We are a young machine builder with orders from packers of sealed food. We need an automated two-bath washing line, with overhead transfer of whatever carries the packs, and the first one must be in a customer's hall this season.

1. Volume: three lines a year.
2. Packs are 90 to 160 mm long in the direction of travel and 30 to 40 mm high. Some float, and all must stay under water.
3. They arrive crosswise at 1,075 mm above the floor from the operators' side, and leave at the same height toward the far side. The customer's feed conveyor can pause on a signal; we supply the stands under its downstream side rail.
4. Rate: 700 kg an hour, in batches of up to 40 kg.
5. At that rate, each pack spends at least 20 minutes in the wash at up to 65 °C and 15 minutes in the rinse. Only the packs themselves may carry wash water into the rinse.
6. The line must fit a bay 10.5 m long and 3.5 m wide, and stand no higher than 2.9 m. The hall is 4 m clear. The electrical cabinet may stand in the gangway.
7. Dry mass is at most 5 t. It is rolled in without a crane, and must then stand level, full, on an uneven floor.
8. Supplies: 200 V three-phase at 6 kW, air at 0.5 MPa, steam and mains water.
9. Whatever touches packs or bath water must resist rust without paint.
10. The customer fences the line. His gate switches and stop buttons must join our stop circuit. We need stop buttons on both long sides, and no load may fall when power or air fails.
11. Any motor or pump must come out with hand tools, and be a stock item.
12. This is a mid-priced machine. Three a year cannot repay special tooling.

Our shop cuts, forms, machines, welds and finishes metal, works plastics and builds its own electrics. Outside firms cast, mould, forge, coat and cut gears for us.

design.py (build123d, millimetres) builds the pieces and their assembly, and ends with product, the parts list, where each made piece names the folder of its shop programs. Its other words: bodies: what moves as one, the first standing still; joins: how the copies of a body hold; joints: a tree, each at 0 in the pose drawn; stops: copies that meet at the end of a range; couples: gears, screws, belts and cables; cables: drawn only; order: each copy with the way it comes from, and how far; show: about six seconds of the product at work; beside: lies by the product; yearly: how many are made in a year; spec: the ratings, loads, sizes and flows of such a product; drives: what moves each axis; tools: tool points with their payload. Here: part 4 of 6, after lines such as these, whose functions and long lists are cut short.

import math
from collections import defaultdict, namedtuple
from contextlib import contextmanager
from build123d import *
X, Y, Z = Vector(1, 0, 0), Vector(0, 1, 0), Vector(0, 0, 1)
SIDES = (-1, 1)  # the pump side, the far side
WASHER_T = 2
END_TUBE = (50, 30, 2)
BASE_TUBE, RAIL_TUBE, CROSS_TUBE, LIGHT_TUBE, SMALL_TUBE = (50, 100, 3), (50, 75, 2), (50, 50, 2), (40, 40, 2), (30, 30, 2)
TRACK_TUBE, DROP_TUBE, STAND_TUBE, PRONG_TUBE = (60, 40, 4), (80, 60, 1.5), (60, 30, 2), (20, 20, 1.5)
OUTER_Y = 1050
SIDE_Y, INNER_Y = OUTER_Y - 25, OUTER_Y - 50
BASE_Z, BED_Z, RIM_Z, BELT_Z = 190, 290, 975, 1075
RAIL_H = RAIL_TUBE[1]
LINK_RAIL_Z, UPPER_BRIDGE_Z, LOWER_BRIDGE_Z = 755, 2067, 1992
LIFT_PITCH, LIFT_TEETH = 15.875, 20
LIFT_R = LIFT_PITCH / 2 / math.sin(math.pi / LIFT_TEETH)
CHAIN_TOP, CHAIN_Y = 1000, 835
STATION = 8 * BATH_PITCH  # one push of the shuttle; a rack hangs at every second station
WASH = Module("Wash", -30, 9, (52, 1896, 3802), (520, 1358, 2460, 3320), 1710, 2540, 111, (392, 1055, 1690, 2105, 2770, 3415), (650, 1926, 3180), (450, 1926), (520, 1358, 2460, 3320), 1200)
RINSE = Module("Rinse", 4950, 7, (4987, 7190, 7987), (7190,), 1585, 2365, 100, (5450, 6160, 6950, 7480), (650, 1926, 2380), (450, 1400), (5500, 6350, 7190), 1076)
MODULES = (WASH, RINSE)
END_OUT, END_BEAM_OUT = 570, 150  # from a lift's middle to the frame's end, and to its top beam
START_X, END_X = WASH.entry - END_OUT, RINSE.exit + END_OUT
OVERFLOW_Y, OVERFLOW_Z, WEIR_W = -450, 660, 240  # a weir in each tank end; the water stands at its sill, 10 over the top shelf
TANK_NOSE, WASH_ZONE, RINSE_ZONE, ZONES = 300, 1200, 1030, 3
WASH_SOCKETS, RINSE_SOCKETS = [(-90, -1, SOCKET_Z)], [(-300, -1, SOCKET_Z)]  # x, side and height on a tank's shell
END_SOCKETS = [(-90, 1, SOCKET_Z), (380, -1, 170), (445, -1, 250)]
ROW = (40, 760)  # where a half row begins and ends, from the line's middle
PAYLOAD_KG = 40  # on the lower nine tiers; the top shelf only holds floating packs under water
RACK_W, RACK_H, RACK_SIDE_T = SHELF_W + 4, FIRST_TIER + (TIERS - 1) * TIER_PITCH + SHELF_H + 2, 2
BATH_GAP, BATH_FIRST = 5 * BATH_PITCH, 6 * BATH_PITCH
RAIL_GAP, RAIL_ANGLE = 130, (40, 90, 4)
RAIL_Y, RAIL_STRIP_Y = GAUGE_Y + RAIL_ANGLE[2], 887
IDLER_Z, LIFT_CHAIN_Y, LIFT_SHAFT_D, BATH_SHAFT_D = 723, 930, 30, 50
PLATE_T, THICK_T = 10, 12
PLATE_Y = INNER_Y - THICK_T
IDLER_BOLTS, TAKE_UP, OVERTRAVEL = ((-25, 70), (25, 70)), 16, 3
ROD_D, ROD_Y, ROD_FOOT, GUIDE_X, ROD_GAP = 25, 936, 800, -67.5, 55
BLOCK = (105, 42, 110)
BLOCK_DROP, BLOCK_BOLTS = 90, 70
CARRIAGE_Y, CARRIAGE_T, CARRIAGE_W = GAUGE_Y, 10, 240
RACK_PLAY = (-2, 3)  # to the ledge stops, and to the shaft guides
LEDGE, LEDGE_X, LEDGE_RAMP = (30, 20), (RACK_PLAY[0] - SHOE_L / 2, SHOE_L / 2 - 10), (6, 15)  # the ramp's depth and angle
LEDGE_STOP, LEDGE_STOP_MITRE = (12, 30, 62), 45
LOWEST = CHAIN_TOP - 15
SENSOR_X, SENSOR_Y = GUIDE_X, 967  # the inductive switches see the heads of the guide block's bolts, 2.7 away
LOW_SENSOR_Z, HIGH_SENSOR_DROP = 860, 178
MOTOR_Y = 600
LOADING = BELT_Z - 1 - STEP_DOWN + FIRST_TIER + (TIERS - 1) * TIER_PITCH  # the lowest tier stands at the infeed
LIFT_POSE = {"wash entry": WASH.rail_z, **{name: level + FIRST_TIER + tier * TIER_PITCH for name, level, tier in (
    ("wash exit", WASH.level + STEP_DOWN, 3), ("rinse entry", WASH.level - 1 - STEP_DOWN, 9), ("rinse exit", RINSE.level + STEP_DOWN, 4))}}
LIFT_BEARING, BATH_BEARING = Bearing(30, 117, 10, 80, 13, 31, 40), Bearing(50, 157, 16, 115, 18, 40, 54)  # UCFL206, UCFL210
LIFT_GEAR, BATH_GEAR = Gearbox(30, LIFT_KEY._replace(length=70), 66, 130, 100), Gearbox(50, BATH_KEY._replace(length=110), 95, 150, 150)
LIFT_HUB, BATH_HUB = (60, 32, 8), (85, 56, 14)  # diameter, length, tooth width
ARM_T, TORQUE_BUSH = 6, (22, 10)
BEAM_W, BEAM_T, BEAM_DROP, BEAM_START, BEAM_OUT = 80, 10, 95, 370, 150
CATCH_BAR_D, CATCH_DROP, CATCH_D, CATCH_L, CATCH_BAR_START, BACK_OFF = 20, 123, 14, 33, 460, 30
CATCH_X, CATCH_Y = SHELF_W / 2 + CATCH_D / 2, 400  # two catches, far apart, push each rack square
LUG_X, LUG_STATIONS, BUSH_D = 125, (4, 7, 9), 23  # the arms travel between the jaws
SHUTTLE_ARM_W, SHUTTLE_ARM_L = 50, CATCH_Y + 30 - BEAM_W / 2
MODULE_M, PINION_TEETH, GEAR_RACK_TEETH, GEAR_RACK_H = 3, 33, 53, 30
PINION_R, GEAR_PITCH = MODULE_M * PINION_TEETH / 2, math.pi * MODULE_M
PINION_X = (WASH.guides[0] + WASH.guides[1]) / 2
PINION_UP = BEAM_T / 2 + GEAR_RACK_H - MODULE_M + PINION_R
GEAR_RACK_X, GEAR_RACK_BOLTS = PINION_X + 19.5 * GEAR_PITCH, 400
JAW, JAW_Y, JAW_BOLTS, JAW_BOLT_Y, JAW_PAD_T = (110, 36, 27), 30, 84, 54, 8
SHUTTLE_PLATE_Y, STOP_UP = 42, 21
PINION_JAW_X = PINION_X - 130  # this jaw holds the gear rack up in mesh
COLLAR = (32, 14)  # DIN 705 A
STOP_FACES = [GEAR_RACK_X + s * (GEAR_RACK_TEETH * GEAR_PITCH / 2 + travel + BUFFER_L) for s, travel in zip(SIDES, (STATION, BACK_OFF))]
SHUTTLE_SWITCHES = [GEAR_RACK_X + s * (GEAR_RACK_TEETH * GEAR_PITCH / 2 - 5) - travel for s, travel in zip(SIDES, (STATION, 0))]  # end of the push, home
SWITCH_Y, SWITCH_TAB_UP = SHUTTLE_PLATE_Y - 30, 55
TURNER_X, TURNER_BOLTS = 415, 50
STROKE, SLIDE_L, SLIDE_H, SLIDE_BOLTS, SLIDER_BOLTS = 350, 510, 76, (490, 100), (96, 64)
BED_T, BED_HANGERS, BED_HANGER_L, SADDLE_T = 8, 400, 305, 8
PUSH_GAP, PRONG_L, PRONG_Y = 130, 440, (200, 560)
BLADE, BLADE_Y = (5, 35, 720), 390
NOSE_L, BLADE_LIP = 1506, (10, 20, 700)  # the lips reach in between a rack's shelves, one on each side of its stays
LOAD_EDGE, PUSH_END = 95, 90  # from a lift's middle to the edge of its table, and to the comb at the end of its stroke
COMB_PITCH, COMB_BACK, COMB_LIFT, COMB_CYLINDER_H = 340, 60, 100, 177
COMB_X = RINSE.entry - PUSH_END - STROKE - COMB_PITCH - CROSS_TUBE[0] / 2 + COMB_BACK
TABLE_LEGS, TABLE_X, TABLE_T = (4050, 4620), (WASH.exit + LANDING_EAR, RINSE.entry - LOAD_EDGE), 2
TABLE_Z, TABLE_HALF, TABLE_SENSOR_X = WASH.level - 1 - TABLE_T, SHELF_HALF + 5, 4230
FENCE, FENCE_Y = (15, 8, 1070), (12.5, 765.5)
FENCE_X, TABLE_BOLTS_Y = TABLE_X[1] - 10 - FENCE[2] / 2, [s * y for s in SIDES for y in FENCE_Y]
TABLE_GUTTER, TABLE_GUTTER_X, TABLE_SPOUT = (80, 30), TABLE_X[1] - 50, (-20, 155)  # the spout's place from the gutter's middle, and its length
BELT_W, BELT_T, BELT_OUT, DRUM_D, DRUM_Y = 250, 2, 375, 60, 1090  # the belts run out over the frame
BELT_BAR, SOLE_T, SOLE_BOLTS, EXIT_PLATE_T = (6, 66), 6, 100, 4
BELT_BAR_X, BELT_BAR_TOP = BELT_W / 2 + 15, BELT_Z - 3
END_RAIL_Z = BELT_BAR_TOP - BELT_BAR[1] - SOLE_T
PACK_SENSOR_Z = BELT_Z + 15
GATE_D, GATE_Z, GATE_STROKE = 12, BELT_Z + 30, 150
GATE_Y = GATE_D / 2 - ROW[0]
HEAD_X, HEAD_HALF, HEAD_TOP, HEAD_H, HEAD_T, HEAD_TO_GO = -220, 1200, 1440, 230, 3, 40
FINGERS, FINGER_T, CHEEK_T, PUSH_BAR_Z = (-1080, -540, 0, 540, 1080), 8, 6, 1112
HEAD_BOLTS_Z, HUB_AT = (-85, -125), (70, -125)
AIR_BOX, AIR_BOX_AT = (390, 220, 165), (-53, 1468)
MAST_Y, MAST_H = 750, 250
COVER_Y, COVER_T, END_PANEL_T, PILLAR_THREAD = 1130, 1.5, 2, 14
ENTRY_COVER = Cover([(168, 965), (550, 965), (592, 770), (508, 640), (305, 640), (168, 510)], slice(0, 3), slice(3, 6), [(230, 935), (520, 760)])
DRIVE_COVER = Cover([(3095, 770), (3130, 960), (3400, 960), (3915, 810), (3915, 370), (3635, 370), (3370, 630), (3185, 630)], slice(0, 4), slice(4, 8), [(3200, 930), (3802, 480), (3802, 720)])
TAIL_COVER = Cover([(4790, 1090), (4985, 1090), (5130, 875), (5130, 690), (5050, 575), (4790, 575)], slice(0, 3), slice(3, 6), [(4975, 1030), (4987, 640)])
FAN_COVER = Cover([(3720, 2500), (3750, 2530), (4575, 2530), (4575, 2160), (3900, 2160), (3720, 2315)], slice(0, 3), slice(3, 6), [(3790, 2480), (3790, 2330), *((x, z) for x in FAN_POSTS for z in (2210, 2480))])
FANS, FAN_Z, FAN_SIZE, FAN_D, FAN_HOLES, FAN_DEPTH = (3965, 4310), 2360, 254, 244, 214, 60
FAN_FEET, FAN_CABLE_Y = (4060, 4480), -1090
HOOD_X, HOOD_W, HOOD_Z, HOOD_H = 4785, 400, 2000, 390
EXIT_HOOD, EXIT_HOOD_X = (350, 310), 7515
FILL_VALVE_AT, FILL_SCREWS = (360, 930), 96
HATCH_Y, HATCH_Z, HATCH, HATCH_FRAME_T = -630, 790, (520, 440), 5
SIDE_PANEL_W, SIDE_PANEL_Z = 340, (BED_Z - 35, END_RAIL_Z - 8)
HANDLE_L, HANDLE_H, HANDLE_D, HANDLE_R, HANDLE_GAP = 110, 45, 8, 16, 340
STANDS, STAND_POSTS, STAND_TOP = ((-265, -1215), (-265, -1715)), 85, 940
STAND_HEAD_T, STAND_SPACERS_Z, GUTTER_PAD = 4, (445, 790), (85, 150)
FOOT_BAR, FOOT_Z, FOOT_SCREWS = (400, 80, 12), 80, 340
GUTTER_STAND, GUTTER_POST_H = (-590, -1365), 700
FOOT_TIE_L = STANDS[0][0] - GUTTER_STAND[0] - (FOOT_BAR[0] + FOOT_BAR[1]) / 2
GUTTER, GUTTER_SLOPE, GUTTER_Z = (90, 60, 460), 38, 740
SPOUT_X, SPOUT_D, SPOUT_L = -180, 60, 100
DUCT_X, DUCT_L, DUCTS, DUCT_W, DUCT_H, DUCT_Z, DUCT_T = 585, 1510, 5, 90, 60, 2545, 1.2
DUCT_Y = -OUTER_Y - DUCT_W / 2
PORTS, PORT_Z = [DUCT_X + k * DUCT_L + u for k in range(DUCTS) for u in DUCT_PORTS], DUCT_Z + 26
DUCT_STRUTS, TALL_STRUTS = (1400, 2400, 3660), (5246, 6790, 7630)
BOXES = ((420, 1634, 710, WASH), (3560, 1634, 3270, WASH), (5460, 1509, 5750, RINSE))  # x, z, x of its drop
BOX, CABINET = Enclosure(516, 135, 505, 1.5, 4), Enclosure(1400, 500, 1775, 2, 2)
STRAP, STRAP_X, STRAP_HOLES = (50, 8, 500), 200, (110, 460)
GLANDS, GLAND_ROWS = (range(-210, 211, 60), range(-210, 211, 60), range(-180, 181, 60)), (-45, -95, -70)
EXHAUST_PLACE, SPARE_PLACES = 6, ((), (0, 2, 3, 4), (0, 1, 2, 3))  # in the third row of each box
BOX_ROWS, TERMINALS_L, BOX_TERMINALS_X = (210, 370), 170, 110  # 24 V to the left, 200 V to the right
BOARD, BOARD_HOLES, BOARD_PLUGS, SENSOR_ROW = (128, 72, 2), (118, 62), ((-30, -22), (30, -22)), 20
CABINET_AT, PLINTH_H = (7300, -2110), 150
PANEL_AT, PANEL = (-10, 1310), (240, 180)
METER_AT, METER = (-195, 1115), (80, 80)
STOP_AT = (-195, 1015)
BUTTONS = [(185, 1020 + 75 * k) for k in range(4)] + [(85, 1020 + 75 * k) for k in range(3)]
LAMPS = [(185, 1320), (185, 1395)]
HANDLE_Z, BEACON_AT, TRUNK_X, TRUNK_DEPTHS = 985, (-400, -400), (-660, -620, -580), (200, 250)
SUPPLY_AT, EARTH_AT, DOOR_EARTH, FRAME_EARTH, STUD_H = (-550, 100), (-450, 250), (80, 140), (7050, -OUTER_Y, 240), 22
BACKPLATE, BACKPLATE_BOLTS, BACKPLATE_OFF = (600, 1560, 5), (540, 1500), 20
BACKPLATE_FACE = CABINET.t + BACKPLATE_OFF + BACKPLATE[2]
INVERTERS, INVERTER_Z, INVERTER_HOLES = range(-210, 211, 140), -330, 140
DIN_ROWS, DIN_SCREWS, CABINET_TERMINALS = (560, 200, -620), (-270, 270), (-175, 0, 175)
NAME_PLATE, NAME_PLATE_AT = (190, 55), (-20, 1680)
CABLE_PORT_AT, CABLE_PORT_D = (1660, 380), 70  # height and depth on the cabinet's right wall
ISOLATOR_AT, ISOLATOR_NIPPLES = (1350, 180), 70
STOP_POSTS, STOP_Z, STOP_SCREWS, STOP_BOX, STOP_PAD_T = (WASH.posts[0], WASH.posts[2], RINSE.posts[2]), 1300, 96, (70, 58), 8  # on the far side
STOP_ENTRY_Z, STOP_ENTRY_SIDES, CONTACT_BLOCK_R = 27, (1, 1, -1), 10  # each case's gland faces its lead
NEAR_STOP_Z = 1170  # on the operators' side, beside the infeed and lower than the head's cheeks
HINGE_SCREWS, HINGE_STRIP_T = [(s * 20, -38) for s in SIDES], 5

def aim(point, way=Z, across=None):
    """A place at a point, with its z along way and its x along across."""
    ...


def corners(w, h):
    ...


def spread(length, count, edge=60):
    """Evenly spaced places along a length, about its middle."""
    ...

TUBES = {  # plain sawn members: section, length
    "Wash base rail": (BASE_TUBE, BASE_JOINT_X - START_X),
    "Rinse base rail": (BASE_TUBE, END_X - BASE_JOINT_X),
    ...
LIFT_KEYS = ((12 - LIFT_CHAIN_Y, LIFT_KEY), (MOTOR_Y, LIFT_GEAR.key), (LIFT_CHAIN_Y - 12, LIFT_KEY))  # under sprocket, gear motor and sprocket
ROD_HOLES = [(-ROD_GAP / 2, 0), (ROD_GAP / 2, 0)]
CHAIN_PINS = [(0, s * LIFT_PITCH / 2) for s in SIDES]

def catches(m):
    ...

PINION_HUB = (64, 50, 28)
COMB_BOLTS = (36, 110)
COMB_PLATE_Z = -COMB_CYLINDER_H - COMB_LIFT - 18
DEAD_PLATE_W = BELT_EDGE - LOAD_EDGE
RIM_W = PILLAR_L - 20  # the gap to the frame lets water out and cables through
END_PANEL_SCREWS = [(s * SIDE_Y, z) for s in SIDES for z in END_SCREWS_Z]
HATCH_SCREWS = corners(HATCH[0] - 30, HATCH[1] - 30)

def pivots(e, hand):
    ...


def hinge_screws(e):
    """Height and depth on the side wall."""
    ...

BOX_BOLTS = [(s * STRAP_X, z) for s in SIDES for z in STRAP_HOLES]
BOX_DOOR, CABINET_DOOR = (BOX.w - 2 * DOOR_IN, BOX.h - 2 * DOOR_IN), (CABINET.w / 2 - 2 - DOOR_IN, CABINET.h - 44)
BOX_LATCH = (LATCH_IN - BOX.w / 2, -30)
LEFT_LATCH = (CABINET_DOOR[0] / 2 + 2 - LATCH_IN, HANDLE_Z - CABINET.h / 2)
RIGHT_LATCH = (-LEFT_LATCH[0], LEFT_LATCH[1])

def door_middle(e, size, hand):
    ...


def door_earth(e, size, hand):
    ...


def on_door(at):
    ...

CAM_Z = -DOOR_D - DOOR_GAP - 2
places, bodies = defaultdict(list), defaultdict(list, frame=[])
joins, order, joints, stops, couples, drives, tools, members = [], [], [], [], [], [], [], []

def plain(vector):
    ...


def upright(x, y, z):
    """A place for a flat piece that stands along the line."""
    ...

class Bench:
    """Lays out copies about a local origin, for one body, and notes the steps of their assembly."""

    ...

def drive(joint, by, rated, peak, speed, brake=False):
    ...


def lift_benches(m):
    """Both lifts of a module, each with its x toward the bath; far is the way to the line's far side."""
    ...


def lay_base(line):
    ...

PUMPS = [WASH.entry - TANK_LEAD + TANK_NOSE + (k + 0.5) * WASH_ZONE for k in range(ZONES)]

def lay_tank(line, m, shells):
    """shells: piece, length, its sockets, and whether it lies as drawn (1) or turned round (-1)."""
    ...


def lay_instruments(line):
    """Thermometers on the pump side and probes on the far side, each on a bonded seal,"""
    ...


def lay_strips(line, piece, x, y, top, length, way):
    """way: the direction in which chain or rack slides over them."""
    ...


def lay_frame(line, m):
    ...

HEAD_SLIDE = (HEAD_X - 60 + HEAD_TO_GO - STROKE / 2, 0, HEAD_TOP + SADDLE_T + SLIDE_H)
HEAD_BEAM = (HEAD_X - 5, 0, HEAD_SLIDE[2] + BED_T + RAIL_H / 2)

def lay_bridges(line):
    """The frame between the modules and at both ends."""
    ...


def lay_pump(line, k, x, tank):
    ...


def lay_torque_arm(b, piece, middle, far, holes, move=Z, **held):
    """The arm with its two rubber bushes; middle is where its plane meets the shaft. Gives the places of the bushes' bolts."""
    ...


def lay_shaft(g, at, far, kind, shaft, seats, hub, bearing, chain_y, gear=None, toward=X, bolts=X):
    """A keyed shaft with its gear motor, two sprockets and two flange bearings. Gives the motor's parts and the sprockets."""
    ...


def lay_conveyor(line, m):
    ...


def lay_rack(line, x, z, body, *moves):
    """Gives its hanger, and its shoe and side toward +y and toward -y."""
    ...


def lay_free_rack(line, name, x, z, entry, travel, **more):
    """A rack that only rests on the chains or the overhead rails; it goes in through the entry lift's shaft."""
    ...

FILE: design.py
def lay_carriages(line, m, name, b, far):
    z, body = LIFT_POSE[name], name + " lift"
    for s in SIDES:
        rods = [(GUIDE_X + x, s * ROD_Y) for x, _ in ROD_HOLES]
        buffers = [b.fit("Buffer", aim((GUIDE_X, s * ROD_Y, height), way), way * 250) for height, way in ((ROD_FOOT, Z), (m.rod_top, -Z))]
        with b.on(body=body).aside(f"{name} carriage {s}", -s * Y * 52, Z * 1800) as g:
            carrier = g.fit("Carriage plate", aim((0, s * (CARRIAGE_Y + CARRIAGE_T / 2), z), -s * Y, s * X))
            ledge = g.fit("Ledge", Pos(0, y := s * (CARRIAGE_Y - LEDGE[0] / 2), z), -s * Y * 30, weld=[carrier])
            stop = g.fit("Ledge stop", aim((LEDGE_X[0] - LEDGE_STOP[0] / 2, y, z - LEDGE[1] + LEDGE_STOP[2] / 2), Z, -X), -s * Y * 40, weld=[carrier, ledge])
            g.fit("Chain attachment", aim((0, s * (CARRIAGE_Y + CARRIAGE_T), z - BLOCK_DROP), s * Y), s * Y * 20)
            g.fit_all("Nut M5", [aim((0, s * CARRIAGE_Y, z - BLOCK_DROP + y), -s * Y) for _, y in CHAIN_PINS], -s * Y * 20)
            guide = g.fit("Guide block", Pos(GUIDE_X, s * ROD_Y, z - BLOCK_DROP), s * Y * 30)
            g.screws_on("Wide washer", "Bolt M8x55", [(GUIDE_X, s * (ROD_Y + BLOCK[1] / 2), z - BLOCK_DROP + k * BLOCK_BOLTS / 2) for k in SIDES], s * Y)
            g.on(body="frame").fit_all(f"{m.name} guide rod", [Pos(x, y, ROD_FOOT) for x, y in rods], -Z * (m.rod_top - z + 160))
        b.screws("Bolt M10x25", [(x, y, ROD_FOOT - PLATE_T) for x, y in rods], -Z)
        b.screws("Bolt M10x25", [(x, y, m.rod_top + PLATE_T) for x, y in rods], Z)
    hanger, ends_of_rack = lay_rack(line, b.point()[0], z, name + " rack", Z * (3300 - z))
    b.joint(body, "slide", (GUIDE_X, 0, z - BLOCK_DROP), Z, range=(ends := [LOWEST - z, m.rail_z + OVERTRAVEL - z]))
    stops.extend({"joint": body, "at": at, "between": [guide, buffer]} for at, buffer in zip(ends, buffers))
    # The rack lies on the ledges. At every working height it is shut in between the ledge stops and the shaft guides, and the ears of its table back its foot.
    # It can leave toward the bath only at the two ends of the lift: on to the chains, or on to the overhead rails.
    at_work = {"after": {body: LOADING - z}} if z == m.rail_z else {}
    b.joint(name + " rack", "slide", (0, 0, z), X, on=body, range=list(RACK_PLAY), lifts_off=True, holds_by="load", **at_work)
    backing = (stop, f"{m.name} shaft guide-{3 - far}")
    stops.extend({"joint": name + " rack", "at": at, "between": pair} for at, *pair in zip(RACK_PLAY, ends_of_rack[far], backing))
    tools.append({"on": hanger, "at": b.point((0, 0, z - RACK_H / 2)), "payload_kg": PAYLOAD_KG})


def lay_lift_drive(m, name, b, far):
    at, body = (LIFT_R, 0, m.shaft_z), name + " shaft"
    arm = Vector(at) + far * Y * (MOTOR_Y - (LIFT_GEAR.width + TORQUE_BUSH[1]) / 2)
    arm_bolts = lay_torque_arm(b, "Lift torque arm", arm, far, corners(LIFT_GEAR.holes, LIFT_GEAR.holes)[:2], Z * 200, weld=b.tube_at(-END_BEAM_OUT, 0, m.top - 10))
    with b.on(body=body).aside(body, Z * 350) as g:
        motor, wheels = lay_shaft(g, at, far, "Lift", "Lift shaft", LIFT_KEYS, LIFT_HUB, LIFT_BEARING, LIFT_CHAIN_Y, LIFT_GEAR)
    b.screws("Bolt M10x25", arm_bolts, -far * Y)
    b.joint(body, "hinge", at, Y)
    drive(name + " lift", motor, 3500, 5200, 75, brake=True)
    for s, side in zip(SIDES, "ab"):
        idler, inward = f"{name} idler {side}", -s * Y
        b.screws_on("Washer M10", "Bolt M10x25", [(LIFT_R + k * LIFT_BEARING.holes / 2, s * (PLATE_Y - LIFT_BEARING.flange), m.shaft_z) for k in SIDES], inward)
        w = b.on(aim((LIFT_R, s * LIFT_CHAIN_Y, IDLER_Z), inward, s * X))
        with w.aside(idler, Z * 30, -Y * 250, s * X * 130) as g:
            _, wheel = g.put([g.copy("Idler race"), g.copy("Idler sprocket", body=idler)], Z)
            g.screws("Bolt M12x70", [(0, 0, 6)], Z)
            g.fit("Idler spacer", aim((0, 0, -6), -Z), -Z * 70)
            g.fit("Idler plate", Pos(0, 0, LIFT_CHAIN_Y - PLATE_Y + THICK_T / 2), -Z * 30)
        w.fit_all("Bolt M8x20", [Pos(x, y, LIFT_CHAIN_Y - PLATE_Y + THICK_T) for x, y in IDLER_BOLTS], [Z * 21, s * X * 160])
        b.joint(idler, "hinge", (LIFT_R, s * LIFT_CHAIN_Y, IDLER_Z), Y)
        loop = b.wind(f"{m.name} lift chain", aim((LIFT_R, s * LIFT_CHAIN_Y, IDLER_Z), Y, Z))
        couples.append({"follows": idler, "drive": body, "between": [wheel, wheels[s]], "belt": loop})
    for piece, y in (("Limit switch", SENSOR_Y), ("Sensor nut", INNER_Y)):
        b.fit_all(piece, [aim((SENSOR_X, -far * y, z), -far * Y) for z in (LOW_SENSOR_Z, m.shaft_z - HIGH_SENSOR_DROP)], -far * Y * 60)
    # Each carriage hangs in one strand of its chain, so the shaft turns once for twenty links of lift.
    couples.append({"follows": body, "drive": name + " lift", "ratio": round(360 / LIFT_TEETH / LIFT_PITCH, 4), "between": [wheels[1], [c for c in bodies[name + " lift"] if "attachment" in c][1]], "belt": loop})


def catch_bars(m):
    return [f"{m.name.lower()} catches", f"{m.name.lower()} far catches"]


def lay_catch_bar(shuttle, m, s, catch, beam):
    """One catch bar with its rotary actuator, under the arms on one side of the shuttle beam."""
    g, arm_y = shuttle.on(Pos(0, s * CATCH_Y, BEAM_DROP - CATCH_DROP)), s * (BEAM_W + SHUTTLE_ARM_L) / 2
    lugs = [k * STATION + LUG_X for k in LUG_STATIONS if k <= m.stations]
    for x in lugs:
        arm = shuttle.fit("Shuttle arm", aim((x, arm_y, 0), s * Y), s * Y * 50, weld=[beam])
        lug = g.fit("Catch lug", aim((x, 0, 0), X), -Z * 50, weld=[arm])
        g.fit("Catch bush", aim((x - PLATE_T / 2, 0, 0), X), X * 30, press=[lug])
    shuttle.fit("Turner arm", aim((TURNER_X, arm_y, 0), s * Y), s * Y * 50, weld=[beam])
    drive(catch, g.put([g.copy("Turner", Pos(TURNER_X, 0, 0)), g.copy("Turner shaft", Pos(TURNER_X, 0, 0), catch)], -Z * 60), 1.8, 1.8, 180)
    shuttle.screws("Bolt M6x20", [(TURNER_X + k * TURNER_BOLTS / 2, s * CATCH_Y, BEAM_T / 2) for k in SIDES], Z)
    collar = g.on(aim((lugs[0] - PLATE_T / 2 - COLLAR[1] - 0.05, 0, 0), X), catch)  # it takes the push off the turner
    collar.fit("Thrust collar", move=-Y * 50)
    rod = g.fit(f"{m.name} catch bar", aim((CATCH_BAR_START, 0, 0), X), X * m.span, catch)
    g.fit("Cross pin", aim((CATCH_BAR_START + 12, -15, 0), Y), Y * 60, catch, press=[rod])  # m6 in H7, both drawn at 5
    collar.fit("Collar screw", aim((-COLLAR[0] / 2, 0, COLLAR[1] / 2), -X), -X * 20)
    g.joint(catch, "hinge", (TURNER_X, 0, 0), X, on=shuttle.body, range=[0, 90])


def lay_shuttle(line, m):
    name, b = f"{m.name.lower()} shuttle", line.on(Pos(m.entry, 0, m.top - BEAM_DROP))
    for x in SHUTTLE_SWITCHES:  # they see the ends of the gear rack
        b.fit("Limit switch", Pos(x, SWITCH_Y, BEAM_T / 2 + GEAR_RACK_H + 2.5), Z * 80)
        b.fit("Sensor nut", Pos(x, SWITCH_Y, SWITCH_TAB_UP + 2))
    b.joint(name, "slide", (PINION_X, 0, 0), X, range=[-STATION, BACK_OFF], after=dict.fromkeys(catch_bars(m), 90))
    p, face = b.on(Pos(PINION_X, 0, PINION_UP), name + " pinion"), (0, SHUTTLE_PLATE_Y + ARM_T, 0)
    motor = p.put([p.copy("Shuttle motor", aim(face, Y), "frame"), p.copy("Shuttle motor shaft", aim(face, Y, -Z))], Y * 120)
    p.on(body="frame").screws("Bolt M10x25", [(x, SHUTTLE_PLATE_Y, z) for x, z in corners(LIFT_GEAR.holes, LIFT_GEAR.holes)], -Y)
    w = p.on(aim((0, 0, 0), -Y, -Z))
    w.fit("Lift key", move=X * 300)
    for s, x in zip(SIDES, STOP_FACES):
        b.fit("Buffer", aim((x, 0, STOP_UP), -s * X), -s * X * 30)
    with b.on(body=name).aside(name, -Z * 200) as g:
        beam = g.fit(f"{m.name} shuttle beam")
        rack = g.fit("Gear rack", Pos(GEAR_RACK_X, 0, BEAM_T / 2))
        g.screws("Bolt M6x20", [(GEAR_RACK_X + s * GEAR_RACK_BOLTS / 2, 0, -BEAM_T / 2) for s in SIDES], -Z)
        for s, catch in zip(SIDES, catch_bars(m)):
            lay_catch_bar(g, m, s, catch, beam)
    top = BEAM_DROP - RAIL_H - JAW_PAD_T
    for s in SIDES:
        b.fit_all("Guide jaw", [aim((x, 0, top), Z, s * X) for x in m.guides], [s * Y * 60, -Z * 150])
    b.screws_on("Wide washer", "Bolt M8x40", [(x + u, y, top - JAW[2]) for x in m.guides for u, y in corners(JAW_BOLTS, 2 * JAW_BOLT_Y)], -Z)
    b.fit("Guide jaw", Pos(PINION_JAW_X, 0, top), Y * 60)
    for piece, z in (("Wide washer", top - JAW[2]), ("Bolt M8x40", top - JAW[2] - WASHER_T)):
        b.fit_all(piece, [aim((PINION_JAW_X + s * JAW_BOLTS / 2, JAW_BOLT_Y, z), -Z) for s in SIDES], -Z * 150)
    pinion = w.fit("Pinion", move=Z * 80)
    w.fit("Set screw", aim((-LIFT_SHAFT_D / 2 - 12, 0, PINION_HUB[1] / 2), -X), -X * 40)
    p.joint(name + " pinion", "hinge", face, Y)
    couples.append({"follows": name + " pinion", "drive": name, "ratio": round(-math.degrees(1 / PINION_R), 5), "between": [pinion, rack]})
    drive(name, motor, 1800, 2700, 150, brake=True)  # five racks ask 300 N; the inverter trips at 1000 N, which the catches bear

def lay_catches(line, m):
    """They swing down with the shuttle backed off, once the exit lift has brought its rack up."""
    for s, catch in zip(SIDES, catch_bars(m)):
        b = line.on(Pos(m.entry, s * CATCH_Y, m.top - CATCH_DROP - CATCH_BAR_D / 2 - CATCH_L), catch)
        for x in catches(m):
            with b.aside(f"{catch} at {x:.0f}", -Z * 30, X * 20, -Y * 150, X * 80, Z * 400) as g:
                g.fit("Catch", Pos(x, 0, 0))
                g.screws("Bolt M6x50", [(x, 0, 0)], -Z)


def lay_racks(line, m):
    """Fills a module with its racks, lifts and shuttle. Gives the joints of the racks in the bath and overhead."""
    (entry, exit_), name = lift_benches(m), m.name.lower()
    count = int((m.span - 2 * BATH_GAP - BATH_FIRST + 1) // BATH_GAP) + 1
    bath = []
    for k in reversed(range(count)):  # the chains move a rack on only with those ahead of it
        bath.append(lay_free_rack(line, f"{name} bath rack {k + 1}", m.entry + BATH_FIRST + k * BATH_GAP, CHAIN_TOP, m.entry, BATH_GAP, after=dict.fromkeys(bath, BATH_GAP)))
    lay_carriages(line, m, *exit_)
    lay_shuttle(line, m)
    overhead = [lay_free_rack(line, f"{name} top rack {k // 2}", m.entry + k * STATION, m.rail_z, m.entry, -STATION, after=dict.fromkeys(catch_bars(m), 90)) for k in range(m.stations - 1, 0, -2)]
    lay_carriages(line, m, *entry)
    lay_catches(line, m)
    for lift in (entry, exit_):
        lay_lift_drive(m, *lift)
    return bath, overhead


@contextmanager
def air_slide(line, name, kind, at, stroke_done, moves, force, **more):
    """A rodless cylinder under its bed. Yields a bench under the slider, for what this carries."""
    b, x = line.on(Pos(at)), stroke_done - STROKE / 2
    b.joint(name, "slide", (x, 0, -SLIDE_H / 2), X, range=[-stroke_done, STROKE - stroke_done], **more)
    with b.aside(name, *moves) as g:
        drive(name, g.put([g.copy(f"{kind} cylinder"), g.copy(f"{kind} slider", Pos(x, 0, 0), name)], Z), *force, 200)
        yield g.on(Pos(x, 0, -SLIDE_H), name)
    for u, y in corners(*SLIDE_BOLTS):
        b.fit("Bolt M8x20", Pos(u, y, BED_T), Z * 110)


def bolt_saddle(g):
    g.screws("Bolt M8x20", [(x, y, -SADDLE_T) for x, y in corners(*SLIDER_BOLTS)], -Z)


def lay_pusher(line, m, name, **more):
    at = (m.exit - PUSH_GAP - SLIDE_L / 2, 0, m.deck - RAIL_H - BED_HANGER_L - BED_T)
    with air_slide(line, name, "Push", at, 0, (-X * 600, -Y * 2000), (400, 628), **more) as slide:
        with slide.aside(name + " fork", -Z * 50) as g:
            z = -SADDLE_T - 15
            yoke = g.fit("Pusher yoke", aim((0, 0, z), Y), weld=[g.fit("Saddle", Pos(0, 0, -SADDLE_T / 2))], move=-Z * 30)
            for s in SIDES:
                prongs = g.fit_all("Pusher prong", [aim((15 + PRONG_L / 2, s * y, z), X) for y in PRONG_Y], Z * 60, weld=[yoke])
                g.fit("Pusher blade", aim((15 + PRONG_L + BLADE[0] / 2, s * BLADE_Y, z), Y), X * 30, weld=prongs)
        bolt_saddle(slide)


def cap_blade(g, middle, blade):
    for s in SIDES:
        g.fit("Blade cap", aim(middle + s * Y * (NOSE_L / 2 + 1), Y), s * Y * 30, weld=[blade])
        g.fit("Blade lip", aim(middle + Vector((CROSS_TUBE[0] + BLADE_LIP[0]) / 2, s * sum(ROW) / 2, -BLADE_LIP[1] / 2), Y), X * 30, weld=[blade])


def lay_table(line):
    """It is bolted to its bearers, so that the conveyor's drive under it can be lifted out."""
    for x in TABLE_LEGS:
        line.member("Table bearer", (x, 0, TABLE_Z - SMALL_TUBE[1] / 2), Y, Z * 50)
    with line.on(Pos(0, 0, TABLE_Z)).aside("table", Z * 60, X * 65, -Y * 2200) as g:
        table = g.fit("Middle table", Pos(sum(TABLE_X) / 2, 0, 0))
        fences = [aim((FENCE_X, s * y, TABLE_T + FENCE[1] / 2), X, s * k * Y) for s in SIDES for k, y in zip(SIDES, FENCE_Y)]
        g.fit_all("Table fence", fences, Z * 50, weld=[table])
        gutter = g.fit("Table gutter", Pos(TABLE_GUTTER_X, 0, -TABLE_GUTTER[1]), -Z * 50, weld=[table])
        g.fit("Table spout", Pos(TABLE_GUTTER_X + TABLE_SPOUT[0], OVERFLOW_Y, -TABLE_GUTTER[1] - TABLE_SPOUT[1]), -Z * 50, weld=[gutter])
    line.steps[-1]["turn"] = {"at": [TABLE_X[1], 0, TABLE_Z], "axis": [0, 1, 0], "angle": 20}  # tilted, it passes between the posts
    line.screws("Bolt M6x40", [(x, y, TABLE_Z - SMALL_TUBE[1]) for x in TABLE_LEGS for y in TABLE_BOLTS_Y], -Z, singly=True)


def lay_comb(line):
    at = (COMB_X + STROKE / 2, 0, UPPER_BRIDGE_Z - RAIL_H - BED_HANGER_L - BED_T)
    with air_slide(line, "comb travel", "Comb", at, 0, [-Y * 1300], (600, 980)) as g:
        drive("comb lift", g.put([g.copy("Lift cylinder"), g.copy("Lift cylinder rod", body="comb lift")], -Z * 50), 600, 820, 200, brake=True)
        g.joint("comb lift", "slide", (0, 0, -COMB_CYLINDER_H), Z, on="comb travel", range=[0, COMB_LIFT])
        bolt_saddle(g)
    b = line.on(Pos(COMB_X, 0, at[2] - SLIDE_H + COMB_PLATE_Z - SADDLE_T), "comb lift")
    with b.aside("comb", X * 1400, -Y * 2000) as g:
        saddle = g.fit("Comb saddle", Pos(0, 0, SADDLE_T / 2))
        spine = g.fit("Comb spine", aim((-COMB_BACK, 0, -TRACK_TUBE[1] / 2), X), -Z * 30, weld=[saddle])
        for k in (-1, 0, 1):
            middle = Vector(k * COMB_PITCH - COMB_BACK, 0, -TRACK_TUBE[1] - CROSS_TUBE[1] / 2)
            cap_blade(g, middle, g.fit("Comb blade", aim(middle, Y), -Z * 30, weld=[spine]))
    b.screws("Bolt M8x20", [(x, y, 0) for x, y in corners(*COMB_BOLTS)], -Z)


def lay_belt(line, name, b, far):
    """Both belts run toward the far side. Their frames are bolted down, so that the conveyor shafts under them can be lifted out."""
    with b.on(Pos(-BELT_OUT, 0, BELT_BAR_TOP)).aside(name + " frame", Z * 100) as g:
        bed = g.fit("Belt bed", Pos(0, 0, -1))
        bars = [g.fit("Belt bar", upright(s * BELT_BAR_X, 0, -BELT_BAR[1] / 2), s * X * 30, weld=[bed]) for s in SIDES]
        g.fit_all("Belt sole", [Pos(0, s * SIDE_Y, -BELT_BAR[1] - SOLE_T / 2) for s in SIDES], -Z * 30, weld=bars)
        if far > 0:
            dead = g.fit("Dead plate", Pos(BELT_OUT - LOAD_EDGE - DEAD_PLATE_W / 2, 0, 1), weld=bars[1:])
            g.fit("Row stop", upright(0, ROW[1] + PLATE_T / 2, 0), weld=[bars[0], dead])
        else:
            g.fit("Exit plate", aim((BELT_OUT, 0, 0), Z, -X), weld=bars[1:])
            weld_holder(Bench(steps=g.steps), OUTFEED_SENSOR, bars[:1])
    b.screws("Bolt M6x35", [(x - BELT_OUT, y, END_RAIL_Z - END_TUBE[1]) for x, y in corners(SOLE_BOLTS, 2 * SIDE_Y)], -Z, singly=True)
    b = b.on(Pos(-BELT_OUT, 0, BELT_Z - BELT_T - DRUM_D / 2))
    shells = []
    for s, body, fixed, moving in ((-far, name, "Drum motor", "Drum shell"), (far, name + " roller", "Roller axle", "Roller shell")):
        place = aim((0, s * DRUM_Y, 0), X)
        shells.append(b.put([b.copy(fixed, place), b.copy(moving, place, body)], Z * 100))
        b.joint(body, "hinge", (0, s * DRUM_Y, 0), -far * X)
    for s in SIDES:
        b.screws("Bolt M8x20", [(s * (BELT_BAR_X + BELT_BAR[0] / 2), k * DRUM_Y, 0) for k in SIDES], s * X)
    couples.append({"follows": name + " roller", "drive": name, "between": [shells[1][1], shells[0][1]], "belt": b.wind("Belt", Location())})
    drive(name, shells[0], 3, 5, 450)


def lay_head(line):
    with air_slide(line, "infeed pusher", "Push", HEAD_SLIDE, STROKE - HEAD_TO_GO, [-X * 700], (400, 628)) as slide:
        with slide.on(Pos(60, 0, -SADDLE_T)).aside("head", -Z * 50) as g:
            head, z = g.fit("Infeed head"), PUSH_BAR_Z - HEAD_TOP
            gussets = g.fit_all("Head gusset", [upright(0, s * 47, 0) for s in SIDES], -X * 150, weld=[head])
            g.fit("Saddle", Pos(-60, 0, SADDLE_T / 2), weld=gussets)
            for s in SIDES:
                g.fit("Head cheek", upright(0, s * (HEAD_HALF + CHEEK_T / 2), 0), s * Y * 30, weld=[head])
                g.fit("Head knob", aim((HUB_AT[0], s * (HEAD_HALF + CHEEK_T), HUB_AT[1]), s * Y), s * Y * 30)
            with g.aside("push bar", X * 150) as p:
                rail = p.fit("Head bar", aim((HEAD_T - 3, 0, z), Y))
                fingers = p.fit_all("Head finger", [aim((HEAD_T + FINGER_T / 2, y, 0), X) for y in FINGERS], X * 30, weld=[rail])
                nose = Vector(HEAD_T + FINGER_T + CROSS_TUBE[0] / 2, 0, z)
                cap_blade(p, nose, p.fit("Head nose", aim(nose, Y), X * 30, weld=fingers[1:-1]))
                gate = p.on(aim((HEAD_T, GATE_Y, GATE_Z - HEAD_TOP), X))
                gate.fit("Jack nut", aim((0, 0, -6), -Z), -Z * 30)
                drive("row gate", gate.put([gate.copy("Gate cylinder"), gate.copy("Gate rod", body="row gate")], -Z * 100), 150, 245, 300)
                gate.joint("row gate", "slide", (0, 0, 0), Z, on="infeed pusher", range=[0, GATE_STROKE], after={"infeed pusher": HEAD_TO_GO - STROKE})
            g.screws("Bolt M8x12", [(0, y, z) for y in FINGERS for z in HEAD_BOLTS_Z], -X)
        bolt_saddle(slide)


@contextmanager
def covered(line, name, cover, s):
    """A cover on its pillars. Yields its bench, for what is fitted to it first."""
    for x, z in cover.screws:
        line.fit("Cover pillar", aim((x, s * OUTER_Y, z), s * Y), s * Y * 200, weld=line.tube_at(x, s * SIDE_Y, z))
    with line.aside(f"{name} {s}", s * Y * 300) as g:
        face = g.fit(name, upright(0, s * (COVER_Y - COVER_T / 2), 0))
        for rim in ("upper", "lower"):
            g.fit(f"{name} {rim} rim", upright(0, s * (COVER_Y - COVER_T - RIM_W / 2), 0), -s * Y * 100, weld=[face])
        yield g
    line.screws("Bolt M6x12", [(x, s * COVER_Y, z) for x, z in cover.screws], s * Y)


def lay_covers(line):
    for s in SIDES:
        rails = [line.tube_at(START_X + 100, s * SIDE_Y, z - 10)[0] for z in (BED_Z, END_RAIL_Z)]
        line.fit("Side panel", upright(START_X + SIDE_PANEL_W / 2, s * (OUTER_Y + COVER_T / 2), sum(SIDE_PANEL_Z) / 2), s * Y * 100, weld=rails)
        for name, cover in (("Entry cover", ENTRY_COVER), ("Drive cover", DRIVE_COVER), ("Tail cover", TAIL_COVER)):
            with covered(line, name, cover, s) as g:
                if cover is ENTRY_COVER:  # the wash bath's valve is on the pump side
                    v = g.on(aim((FILL_VALVE_AT[0], s * COVER_Y, FILL_VALVE_AT[1]), Z, -s * X))
                    v.put([v.copy("Fill valve"), v.copy("Fill valve coil")], -Y * 50)
                    v.screws("Screw M5x12", [(k * FILL_SCREWS / 2, -4, 8) for k in SIDES], -Y)
                    v.fit_all("Nut M5", [aim((k * FILL_SCREWS / 2, COVER_T, 8), Y) for k in SIDES], Y * 90)
    for x in FAN_FEET:
        line.member("Fan foot", (x, -OUTER_Y - 20, UPPER_BRIDGE_Z - RAIL_H + TUBES["Fan foot"][1] / 2), Z, -Y * 200)
    line.fit("Lift hood", aim((HOOD_X, -COVER_Y, HOOD_Z + HOOD_H / 2), Y), -Y * 200, weld=[name for s in SIDES for name in line.tube_at(HOOD_X + s * HOOD_W / 2, -SIDE_Y, HOOD_Z + 20)])
    line.fit("Exit hood", aim((EXIT_HOOD_X, -COVER_Y, HOOD_Z + EXIT_HOOD[1] / 2), Y), -Y * 200, weld=line.tube_at(EXIT_HOOD_X, -SIDE_Y, RINSE.top - 10))
    with covered(line, "Fan cover", FAN_COVER, -1) as g:
        for k, x in enumerate(FANS, 1):
            f = g.on(aim((x, COVER_T - COVER_Y, FAN_Z), Y))
            drive(f"fan {k}", f.put([f.copy("Fan"), f.copy("Fan rotor", body=f"fan {k}")], Z * 100), 0.15, 0.3, 15000)
            f.joint(f"fan {k}", "hinge", (0, 0, 30), Z)
            f.screws("Screw M5x10", [(u, v, -COVER_T) for u, v in corners(FAN_HOLES, FAN_HOLES)], -Z)
    for x, s in ((START_X, -1), (END_X, 1)):
        b = line.on(aim((x, 0, 0), X))
        screws = [(HATCH_Y + u, HATCH_Z + v) for u, v in HATCH_SCREWS]
        with b.aside(f"end panel {s}", s * Z * 200) as g:
            panel = g.fit("End panel", Pos(0, 0, s * END_PANEL_T / 2))
            g.fit("Hatch frame", Pos(HATCH_Y, HATCH_Z, -s * HATCH_FRAME_T / 2), -s * Z * 30, weld=[panel])
        b.screws("Screw M5x10", [(u, v, s * END_PANEL_T) for u, v in END_PANEL_SCREWS], s * Z)
        with b.aside(f"hatch {s}", s * Z * 200) as g:
            hatch = g.fit("Hatch", Pos(HATCH_Y, HATCH_Z, s * (END_PANEL_T + 1)))
            g.fit_all("Hatch handle", [aim((HATCH_Y + k * HANDLE_GAP / 2, HATCH_Z, s * (END_PANEL_T + 2)), s * Z) for k in SIDES], s * Z * 20, weld=[hatch])
        b.screws("Screw M5x10", [(u, v, s * (END_PANEL_T + 2)) for u, v in screws], s * Z)


def lay_stands(line):
    def foot(g):
        base = g.fit("Foot bar", Pos(0, 0, FOOT_Z + FOOT_BAR[2] / 2))
        g.fit_all("Levelling screw", [Pos(s * FOOT_SCREWS / 2, 0, 0) for s in SIDES], -Z * 70)
        g.fit_all("Nut M12", [Pos(s * FOOT_SCREWS / 2, 0, FOOT_Z + FOOT_BAR[2]) for s in SIDES], Z * 60)
        return base

    z = FOOT_Z + FOOT_BAR[2]
    with line.aside("stands", -Y * 400) as frame:  # each has two feet, so the three are welded into one frame
        bases, heads = [], []
        for g in (frame.on(Pos(x, y, 0)) for x, y in STANDS):
            bases.append(foot(g))
            posts = g.fit_all("Stand post", [aim((s * STAND_POSTS / 2, 0, (z + STAND_TOP) / 2), Z, Y) for s in SIDES], Z * 60, weld=bases[-1:])
            g.fit_all("Stand spacer", [Pos(0, -20, height) for height in STAND_SPACERS_Z], -Y * 50, weld=posts)
            heads.append(g.fit("Stand head", Pos(0, 0, STAND_TOP), weld=posts))
        (x, near), (_, far) = STANDS
        frame.fit("Stand beam", aim((x, (near + far) / 2, STAND_TOP + STAND_HEAD_T + RAIL_TUBE[0] / 2), Y, Z), Z * 120, weld=heads)
        g = frame.on(Pos(*GUTTER_STAND, 0))
        base = foot(g.on(Rot(0, 0, 90)))
        frame.fit("Foot tie", aim((x - (FOOT_BAR[0] + FOOT_TIE_L) / 2, near, z - FOOT_BAR[2] / 2), X), weld=[base, bases[0]])
        post = g.fit("Gutter post", aim((0, 0, z + GUTTER_POST_H / 2), Z, Y), Z * 60, weld=[base])
        g.fit("Rail cap", aim((0, 0, z + GUTTER_POST_H + 1), Z, Y), weld=[post])
        g.fit("Gutter pad", upright(-18, -(RAIL_TUBE[0] + STAND_HEAD_T) / 2, GUTTER_POST_H), -Y * 50, weld=[post])
        slope = Pos(20, 25 + GUTTER[0] / 2, GUTTER_Z) * Rot(0, -GUTTER_SLOPE, 0)
        gutter = g.fit("Gutter", slope, Y * 200, weld=[post])
        g.fit("Gutter spout", Pos((slope * Pos(SPOUT_X, 0, 0)).position), -Z * 60, weld=[gutter])
        g.fit("Hose elbow", Pos(-RAIL_H / 2, 0, GUTTER_Z - 100), -X * 100, weld=[post])


def lay_ducts(line):
    carriers = [(x, line.member(piece, (x, -OUTER_Y - TUBES[piece][0][0] / 2, DUCT_Z - TUBES[piece][1] / 2), Z, -Y * 250))
                for piece, x in [*(("Duct strut", x) for x in DUCT_STRUTS), *(("Tall duct strut", x) for x in TALL_STRUTS), *((f"{m.name} cable drop", x) for _, _, x, m in BOXES)]]
    middles, ducts = [DUCT_X + (k + 0.5) * DUCT_L for k in range(DUCTS)], []
    for x in middles:
        ducts.append(line.fit("Duct", Pos(x, DUCT_Y, DUCT_Z), Z * 100, weld=[name for at, name in carriers if abs(at - x) < DUCT_L / 2] + ducts[-1:]))
    for x in PORTS:
        line.fit("Grommet", aim((x, -OUTER_Y, PORT_Z), Y), Y * 20, snap=[ducts[(x - DUCT_X) // DUCT_L]])
    line.fit_all("Duct lid", [Pos(x, DUCT_Y + 0.3, DUCT_Z + DUCT_H + 2 * DUCT_T) * Rot(180, 0, 0) for x in middles], Z * 50)
    line.fit_all("Lid screw", [aim((x + u, DUCT_Y - DUCT_W / 2 - DUCT_T, DUCT_Z + DUCT_H - 8), -Y) for x in middles for u in spread(DUCT_L, 2)], -Y * 20)


@contextmanager
def hung_door(b, name, e, piece, size, latch, hand, lock, swing=120):
    """A door with its quarter-turn lock; its two hinges are screwed on at the side hand. Yields a bench on the door's face."""
    pivot = pivots(e, hand)
    b.joint(name, "hinge", pivot[0], hand * Y, range=[0, swing], after={name + " lock": 90}, holds_by="hand")
    with b.on(body=name).aside(name, Z * 200) as g:
        face = g.on(Pos(door_middle(e, size, hand)))
        leaf = face.fit(piece)
        g.fit("Earth stud", aim(door_earth(e, size, hand), -Z), -Z * 30, weld=[leaf])
        for at in pivot:
            g.put([g.copy("Hinge leaf", aim(at, Z, hand * X), "frame"), g.copy("Hinge knuckle", aim(at, Z, hand * X), weld=[leaf])], hand * X * 30)
        at = face.on(Pos(*latch, 0))
        at.put([at.copy(lock[0]), at.copy(lock[1], body=name + " lock")], Z * 40)
        at.fit("Panel nut", aim((0, 0, -e.t), -Z), -Z * 30)
        cam = at.on(body=name + " lock")
        cam.fit("Latch cam", aim((0, 0, CAM_Z - 1.5), Z, -hand * X), -Z * 20)
        cam.screws("Screw M5x10", [(0, 0, CAM_Z - 3)], -Z)
        at.joint(name + " lock", "hinge", (0, 0, 0), hand * Z, on=name, range=[0, 90])
        yield face
    b.steps[-1]["path"] = [b.way(hand * X * 17), b.way(Z * 200)]
    b.screws("Screw M5x10", [(hand * (e.w / 2 + 3), y, z) for y, z in hinge_screws(e)], hand * X)


def lay_enclosure(g, name, e, roof, hands):
    shell = g.fit(f"{name} wrap")
    for hand in hands:
        g.fit(f"{name} hinge strip", aim((hand * (e.w / 2 - e.t - HINGE_STRIP_T / 2), e.h / 2, hinge_screws(e)[0][1]), X, Z), Z * 80, weld=[shell])
    ends = [g.fit(f"{name} {end}", aim((0, y, e.depth / 2), Y), way * 30, weld=[shell]) for end, y, way in (("floor", -e.floor / 2, -Y), ("roof", e.h + roof / 2, Y))]
    return shell, ends[0], g.fit(f"{name} front", Pos(0, e.h / 2, e.depth + e.t / 2), weld=[shell, *ends])


def lay_box(line, k, x, z):
    b = line.on(upright(x, -OUTER_Y - STRAP[1], z))
    b.fit_all("Box strap", [Pos(s * STRAP_X, 0, 0) for s in SIDES], Z * 200, weld=line.tube_at(x, -SIDE_Y, z + 30))
    with b.aside(f"box {k}", Z * 250) as g:
        shell, _, rim = lay_enclosure(g, "Box", BOX, BOX.t, [1])
        low, high = g.fit_all("Box rail", [Pos(0, y, BOX.t) for y in BOX_ROWS], Z * 150, weld=[shell])
        holes = {(column, row): aim((u, -BOX.floor, -v), -Y) for row, v in enumerate(GLAND_ROWS) for column, u in enumerate(GLANDS[row])}
        g.fit("Exhaust silencer", holes.pop((EXHAUST_PLACE, 2)), -Y * 20)
        if spare := SPARE_PLACES[k - 1]:
            g.fit_all("Blanking plug", [holes.pop((column, 2)) for column in spare], -Y * 20)
        g.fit_all("Gland", holes.values(), -Y * 20)
        for s, piece in zip(SIDES, ("Signal strip", "Terminal strip")):
            g.fit(piece, Pos(s * BOX_TERMINALS_X, BOX_ROWS[0], BOX.t), Z * 150, snap=[low])
        g.fit("Valve manifold", Pos(110, BOX_ROWS[1], BOX.t), Z * 150, snap=[high])
        card = g.on(Pos(-110, BOX_ROWS[1], BOX.t))
        card.fit("Board carrier", move=Z * 150, snap=[high])
        card.fit("Sensor board", Pos(0, 0, 18), Z * 150)
        card.screws("Screw M3x8", [(u, v, 18 + BOARD[2]) for u, v in corners(*BOARD_HOLES)], Z)
        g.fit("Box seal", Pos(0, BOX.h / 2, BOX.depth + BOX.t), glue=[rim])
    b.screws("Bolt M8x12", [(u, v, BOX.t) for u, v in BOX_BOLTS], Z)
    with hung_door(b, f"box door {k}", BOX, "Box door", BOX_DOOR, BOX_LATCH, 1, ("Latch housing", "Latch knob")):
        pass


Sensor = namedtuple("Sensor", "holder at back root")  # it looks away from back; its holder's long end points toward root
RACK_SENSOR = Sensor("Sensor tab", Vector(HEAD_BEAM[0], -600, HEAD_BEAM[2] + RAIL_H / 2 + MAST_H - 30), -X, Z)
# These three look across the packs' way, 15 above it
INFEED_SENSOR = Sensor("Sensor stand", Vector(WASH.entry - 105, -SIDE_Y, PACK_SENSOR_Z), X, -Z)
TABLE_SENSOR = Sensor("Sensor tab", Vector(TABLE_SENSOR_X, -SIDE_Y, WASH.level + 15), -Y, Z)
OUTFEED_SENSOR = Sensor("Sensor tab", Vector(RINSE.exit + BELT_OUT + BELT_BAR_X, DRUM_Y - 10, PACK_SENSOR_Z), X, Z)
PHOTO_SENSORS = (RACK_SENSOR, INFEED_SENSOR, TABLE_SENSOR, OUTFEED_SENSOR)
MANIFOLDS = (4290, 4550)  # on the far link rail


def weld_holder(line, sensor, carrier):
    holder, at, back, root = sensor
    line.fit(holder, aim(at, back, root.cross(back)), back * 70, weld=carrier)


def lay_fittings(line):
    """Sensor holders, the manifolds that feed each bath's spray headers, and the stop buttons: three along the far side, one beside the infeed."""
    for sensor, toward_carrier in ((RACK_SENSOR, Z * 35), (INFEED_SENSOR, -Z * 95), (TABLE_SENSOR, -Z * 25)):
        weld_holder(line, sensor, line.tube_at(*(sensor.at + toward_carrier)))
    line.fit("Earth stud", aim(FRAME_EARTH, -Y), -Y * 50, weld=line.tube_at(*(Vector(FRAME_EARTH) + Y * 5)))
    for x in MANIFOLDS:
        line.fit("Water manifold", Pos(x, SIDE_Y, LINK_RAIL_Z), Y * 100, weld=line.tube_at(x, SIDE_Y, LINK_RAIL_Z - 5))
    for x, z, side, s in [*((x, STOP_Z, 1, s) for x, s in zip(STOP_POSTS, STOP_ENTRY_SIDES)), (STOP_POSTS[0], NEAR_STOP_Z, -1, 1)]:
        b = line.on(aim((x, side * (OUTER_Y + STOP_PAD_T), z), side * Y, s * X))
        b.fit("Stop pad", Pos(0, 0, -STOP_PAD_T / 2), weld=line.tube_at(x, side * SIDE_Y, z))
        b.fit("Stop station")
        b.screws("Screw M5x10", [(0, s * STOP_SCREWS / 2, 3) for s in SIDES], Z)
        b.fit("Stop button", Pos(0, 0, STOP_BOX[1]), Z * 60)


def lay_air_box(line):
    (w, depth, h), (x, z) = AIR_BOX, AIR_BOX_AT
    shell = line.fit("Air box", aim((x, -OUTER_Y - depth, z + h / 2), Y), -Y * 300, weld=line.tube_at(x - w / 2, -SIDE_Y, HEAD_BEAM[2]))
    b = line.on(Pos(x, -OUTER_Y - depth / 2, z + h))
    b.fit("Air box lid", Pos(0, 0, COVER_T / 2), -Y * 300, weld=[shell, *line.tube_at(WASH.posts[0], -SIDE_Y, z)])
    b.fit("Air unit", Pos(-45, -40, 0), -Z * 50)
    b.screws("Screw M5x10", [(u, -40, COVER_T) for u in (-95, 5)], Z)


CABINET_BENCH = Bench(aim((*CABINET_AT, PLINTH_H + CABINET.floor), -X, -Y))
DEVICES = (  # the three rails of the left and of the right backplate
    ([("Main breaker", -200), ("Contactor", -60), ("Contactor", 60), ("Control breaker", 180)], [("Branch breakers", 0)], [("Terminal strip", x) for x in CABINET_TERMINALS]),
    ([("Power supply", -220), ("Controller", 40)], [("Motor starters", -100), ("Safety relay", 180)], [("Signal strip", x) for x in CABINET_TERMINALS]),
)


def lay_backplate(p, rows):
    out = Z * CABINET.depth
    p.fit("Backplate", Pos(0, 0, -BACKPLATE[2] / 2), out)
    p.screws("Bolt M8x20", [(x, y, 0) for x, y in corners(*BACKPLATE_BOLTS)], Z)
    for y, row in zip(DIN_ROWS, rows):
        rail = p.fit("Cabinet rail", Pos(0, y, 0), out)
        p.screws("Screw M5x10", [(x, y, 1) for x in DIN_SCREWS], Z)
        for piece, x in row:
            p.fit(piece, Pos(x, y, 0), out, snap=[rail])
    p.fit_all("Inverter", [Pos(x, INVERTER_Z, 0) for x in INVERTERS], out)
    p.screws("Screw M5x10", [(x, INVERTER_Z + s * INVERTER_HOLES / 2, 3) for x in INVERTERS for s in SIDES], Z)


def lay_cabinet():
    e = CABINET
    with CABINET_BENCH.aside("cabinet", Z * 300) as g:
        shell, floor, rim = lay_enclosure(g, "Cabinet", e, 4, SIDES)
        for y, way in ((0, Y), (-e.floor, -Y)):
            g.fit("Earth stud", aim((EARTH_AT[0], y, EARTH_AT[1]), way), way * 100, weld=[floor])
        above = [floor]
        for y in (-e.floor - 20, 20 - e.floor - PLINTH_H):
            rails = [g.fit("Plinth rail", aim((0, y, z), X), -Y * 50, weld=above[k::2] or above) for k, z in enumerate((20, e.depth - 20))]
            g.fit_all("Plinth tie", [Pos(s * (e.w / 2 - 20), y, e.depth / 2) for s in SIDES], -Y * 50, weld=rails)
            if above == [floor]:
                above = [g.fit("Plinth post", aim((k * (e.w / 2 - 20), -e.floor - PLINTH_H / 2, z), Y), -Y * 80, weld=[rail]) for k in (-1, 0, 1) for rail, z in zip(rails, (20, e.depth - 20))]
        g.fit_all("Backplate bearer", [aim((x, e.h / 2 + y, e.t + BACKPLATE_OFF / 2), X) for x, y in corners(e.w / 2, BACKPLATE_BOLTS[1])], Z * e.depth, weld=[shell])
        # That was the shell's last weld: it is powder coated before anything else goes in.
        for s, rows in zip(SIDES, DEVICES):
            lay_backplate(g.on(Pos(s * e.w / 4, e.h / 2, BACKPLATE_FACE)), rows)
        wall = g.on(aim((e.w / 2, *ISOLATOR_AT), X, -Z))
        wall.fit("Isolator")
        wall.fit_all("Gland nut", [aim((0, s * ISOLATOR_NIPPLES / 2, -e.t), -Z) for s in SIDES], -Z * 20)
        g.fit("Cable port", aim((e.w / 2, *CABLE_PORT_AT), X), X * 30, snap=[shell])
        g.fit_all("Gland", [aim((x, e.h + 4, z), Y) for x in TRUNK_X for z in TRUNK_DEPTHS], Y * 20)
        g.fit("Supply gland", aim((SUPPLY_AT[0], 0, SUPPLY_AT[1]), Y), Y * 60)
        g.fit("Gland nut", aim((SUPPLY_AT[0], -e.floor, SUPPLY_AT[1]), -Y), -Y * 30)
        g.fit("Cabinet seal", Pos(0, e.h / 2, e.depth + e.t), glue=[rim])
        top = aim((BEACON_AT[0], e.h + 4, -BEACON_AT[1]), Y)
        g.put([g.copy("Beacon base", top), g.copy("Beacon dome", top)], Y * 40)
        lock = ("Handle housing", "Door handle")
        with hung_door(g, "left door", e, "Left door", CABINET_DOOR, LEFT_LATCH, -1, lock, 118):
            pass
        with hung_door(g, "right door", e, "Right door", CABINET_DOOR, RIGHT_LATCH, 1, lock, 230) as face:
            face.fit("Name plate", Pos(*on_door(NAME_PLATE_AT), 0.5), glue=["Right door-1"])
            for piece, spots in (("Stop button", [STOP_AT]), ("Push button", BUTTONS), ("Pilot lamp", LAMPS)):
                face.fit_all(piece, [Pos(*on_door(at), 0) for at in spots], Z * 60)
                face.fit_all("Panel nut", [aim((*on_door(at), -e.t), -Z) for at in spots], -Z * 60)
            for pieces, at, size in ((("Touch panel", "Touch screen"), PANEL_AT, PANEL), (("Temperature controller",), METER_AT, METER)):
                i = face.on(Pos(*on_door(at), 0))
                i.put([case := i.copy(pieces[0]), *(i.copy(piece, glue=[case]) for piece in pieces[1:])], Z * 100)
                i.screws("Screw M4x8", [(s * (size[0] / 2 - 8), 0, -e.t) for s in SIDES], -Z)


def lay_line():
    line = Bench()
    lay_base(line)
    zones = lay_tank(line, WASH, [("Tank nose", TANK_NOSE, (), 1), *[("Wash tank shell", WASH_ZONE, WASH_SOCKETS, way) for way in SIDES], ("Wash end shell", WASH_ZONE, END_SOCKETS, 1)])
    lay_tank(line, RINSE, [("Rinse tank shell", RINSE_ZONE, RINSE_SOCKETS, way) for way in (-1, 1, 1)])
    for k, x in enumerate(PUMPS, 1):
        lay_pump(line, k, x, zones[k])
    for m in MODULES:
        lay_frame(line, m)
    lay_bridges(line)
    lay_ducts(line)
    lay_fittings(line)
    for m in MODULES:
        lay_conveyor(line, m)
        for s in SIDES:
            lay_strips(line, f"{m.name} rail strip", m.middle, s * RAIL_STRIP_Y, m.rail_z, m.span - 2 * RAIL_GAP, -X)
    lay_table(line)
    lay_belt(line, "infeed belt", *lift_benches(WASH)[0][1:])
    lay_belt(line, "outfeed belt", *lift_benches(RINSE)[1][1:])
    lay_pusher(line, WASH, "unloader", after={"comb lift": COMB_LIFT})
    lay_pusher(line, RINSE, "discharge pusher")
    lay_comb(line)
    racks = [lay_racks(line, m) for m in MODULES]
    lay_instruments(line)
    lay_air_box(line)
    lay_head(line)
    lay_covers(line)
    for k, (x, z, _, _) in enumerate(BOXES, 1):
        lay_box(line, k, x, z)
    lay_cabinet()
    fixed = len(bodies["frame"])
    lay_stands(line)
    return *(sum(group, []) for group in zip(*racks)), bodies["frame"][fixed:]


bath_racks, top_racks, floor_stands = lay_line()


# ---------------------------------------------------------------- cables and hoses
# 200 V three-phase, 30 A: site supply > padlockable isolator > earth-leakage breaker > two safety contactors in series > branch breakers and motor starters.
#   Eight inverters (3 A each) feed four lift motors, two shuttle motors and two bath conveyor motors (400 W, 2.1 A each), and switch the six brakes.
#   Six starters feed three pumps (2.1 A each), two drum motors (0.4 A each) and the pair of fans (0.8 A).
#   All land on the three power strips of the left backplate. From each, a screened power trunk (25 cores of 0.75 mm2) runs to the power strip of one box,
#   and a cable from there to each motor. The rinse box needs most: 5 x 3 phases + 3 x 2 for brakes + earth = 22 cores.
# 24 V, 10 A: control breaker, ahead of the contactors > current-limited power supply > PLC, touch panel, safety relay and beacon.
#   The PLC commands the inverters by a bus and the starters by their coils. Its inputs and outputs land on the three signal strips of the right backplate.
#   From each, a control trunk (24 screened pairs) runs to the signal strip (50 ways) of one box. The rinse box needs 42 cores:
#   The encoders (PLC counters) have screened pairs of their own in each motor's hybrid cable.
#   PLC outputs work the valve manifolds, both fill valves and the dump valve; the temperature controller works the steam valve, and the rinse bath's fill valve to cool.
# Stop: five buttons, two channels in series > safety relay > both contactors and the dump valve. The first box links its two buttons at its strip, so its trunk needs no more cores. The brakes, the rod lock and the steam valve then close.
#   Chains, lifts and pushers lie open: the line may run only inside a site fence. Its gate switches and stop buttons join this circuit
#   through the cabinet's cable port
# Air, 0.5 MPa: air unit > the manifolds in the boxes > a twin hose to each cylinder and rotary actuator. Each manifold exhausts by a hose and a silencer outside its box.
# Water, for each bath: its own fill valve > manifold > two spray headers > through the hangers' windows > tank > overflow weirs and floor cocks > floor drain.
#   Site steam > steam valve > sparger heats the wash bath. Each pump draws through a basket in the wash tank's floor and returns through it.

BLACK, GREEN, GREY, EARTH = "black rubber", "#23503a rubber", "#7d8288 rubber", "#8fae2b rubber"
OUTSIDE_Y, FAR_Y, FAR_Z = -OUTER_Y - 14, OUTER_Y + 8, BED_Z + 40  # field cables are tied along the frame's outer faces
POWER, SIGNAL, AIR = 1, -1, 0  # where a lead starts in its box: right strip, left strip, valve manifold
cables = []


def run(d, finish, *points):
    """A cable on the frame along straight runs, with its corners rounded."""
    p = [Vector(point) for point in points]
    ways = [(b - a).normalized() for a, b in zip(p, p[1:])]
    room = [(b - a).length * (0.9 if k in (0, len(ways) - 1) else 0.48) for k, (a, b) in enumerate(zip(p, p[1:]))]
    through = [(p[0], ways[0])]
    for k in range(1, len(ways)):
        back = min(room[k - 1], room[k], 3.5 * d if p[k].Z > RINSE.top else 8 * d)
        through += [(p[k] - ways[k - 1] * back, ways[k - 1]), (p[k] + ways[k] * back, ways[k])]
    cables.append({"d": d, "finish": finish, "through": [["frame", plain(at), plain(way)] for at, way in [*through, (p[-1], ways[-1])]]})
    return cables[-1]["through"]


def tail(box, column, row, sag, kind):
    """From the terminals or the valve manifold of a junction box, down through one of its glands."""
    x, z, _, _ = BOXES[box]
    u, back = GLANDS[row][column], -OUTER_Y - STRAP[1]
    y, start = back + GLAND_ROWS[row], x + (55 + 15 * column if kind == AIR else kind * BOX_TERMINALS_X + u / 3 + 7 * row)
    inside = [(start, back - 50, z + BOX_ROWS[1] - 45), (start, y, z + 250)] if kind == AIR else [(start, back - 28, z + BOX_ROWS[0] - 25)]
    return [*inside, (x + u, y, z + 110), (x + u, y, z - sag)]


def rise(box, column, row, sag, kind, lane, z):
    """A tail that loops into the drop beside its box and climbs to the duct; lane is its place in the drop."""
    x, y = BOXES[box][2] + lane[0], DUCT_Y + lane[1]
    return [*tail(box, column, row, sag, kind), (x, y, BOXES[box][1] - sag), (x, y, z)]


def down(box, column, row, sag, kind, x, z, y=OUTSIDE_Y):
    """A tail that sweeps to the frame at x and follows it to the height z."""
    return [*tail(box, column, row, sag, kind), (x, y, BOXES[box][1] - sag - 40 * (z < BOXES[box][1] - sag)), (x, y, z)]


def under(gland, sag, lane, x):
    """A signal lead that runs down the frame at lane, along the base rail, and under the tanks at x to the far side."""
    y, z = OUTSIDE_Y + 8, BED_Z + 8
    return [*down(*gland, sag, SIGNAL, lane, z, y), (x, y, z), (x, -900, z), (x, -820, BED_Z - 40), (x, 950, BED_Z - 40)]


def over_top(m, start, x, y=-INNER_Y):
    """Along the duct to the port whose distance from x is closest to 250, and out on to the top rail as far as x."""
    port = min(PORTS, key=lambda at: abs(abs(at - x) - 250))
    return [*start, (port, start[-1][1], PORT_Z), (port, y, PORT_Z), (x, y, m.top + 31)]
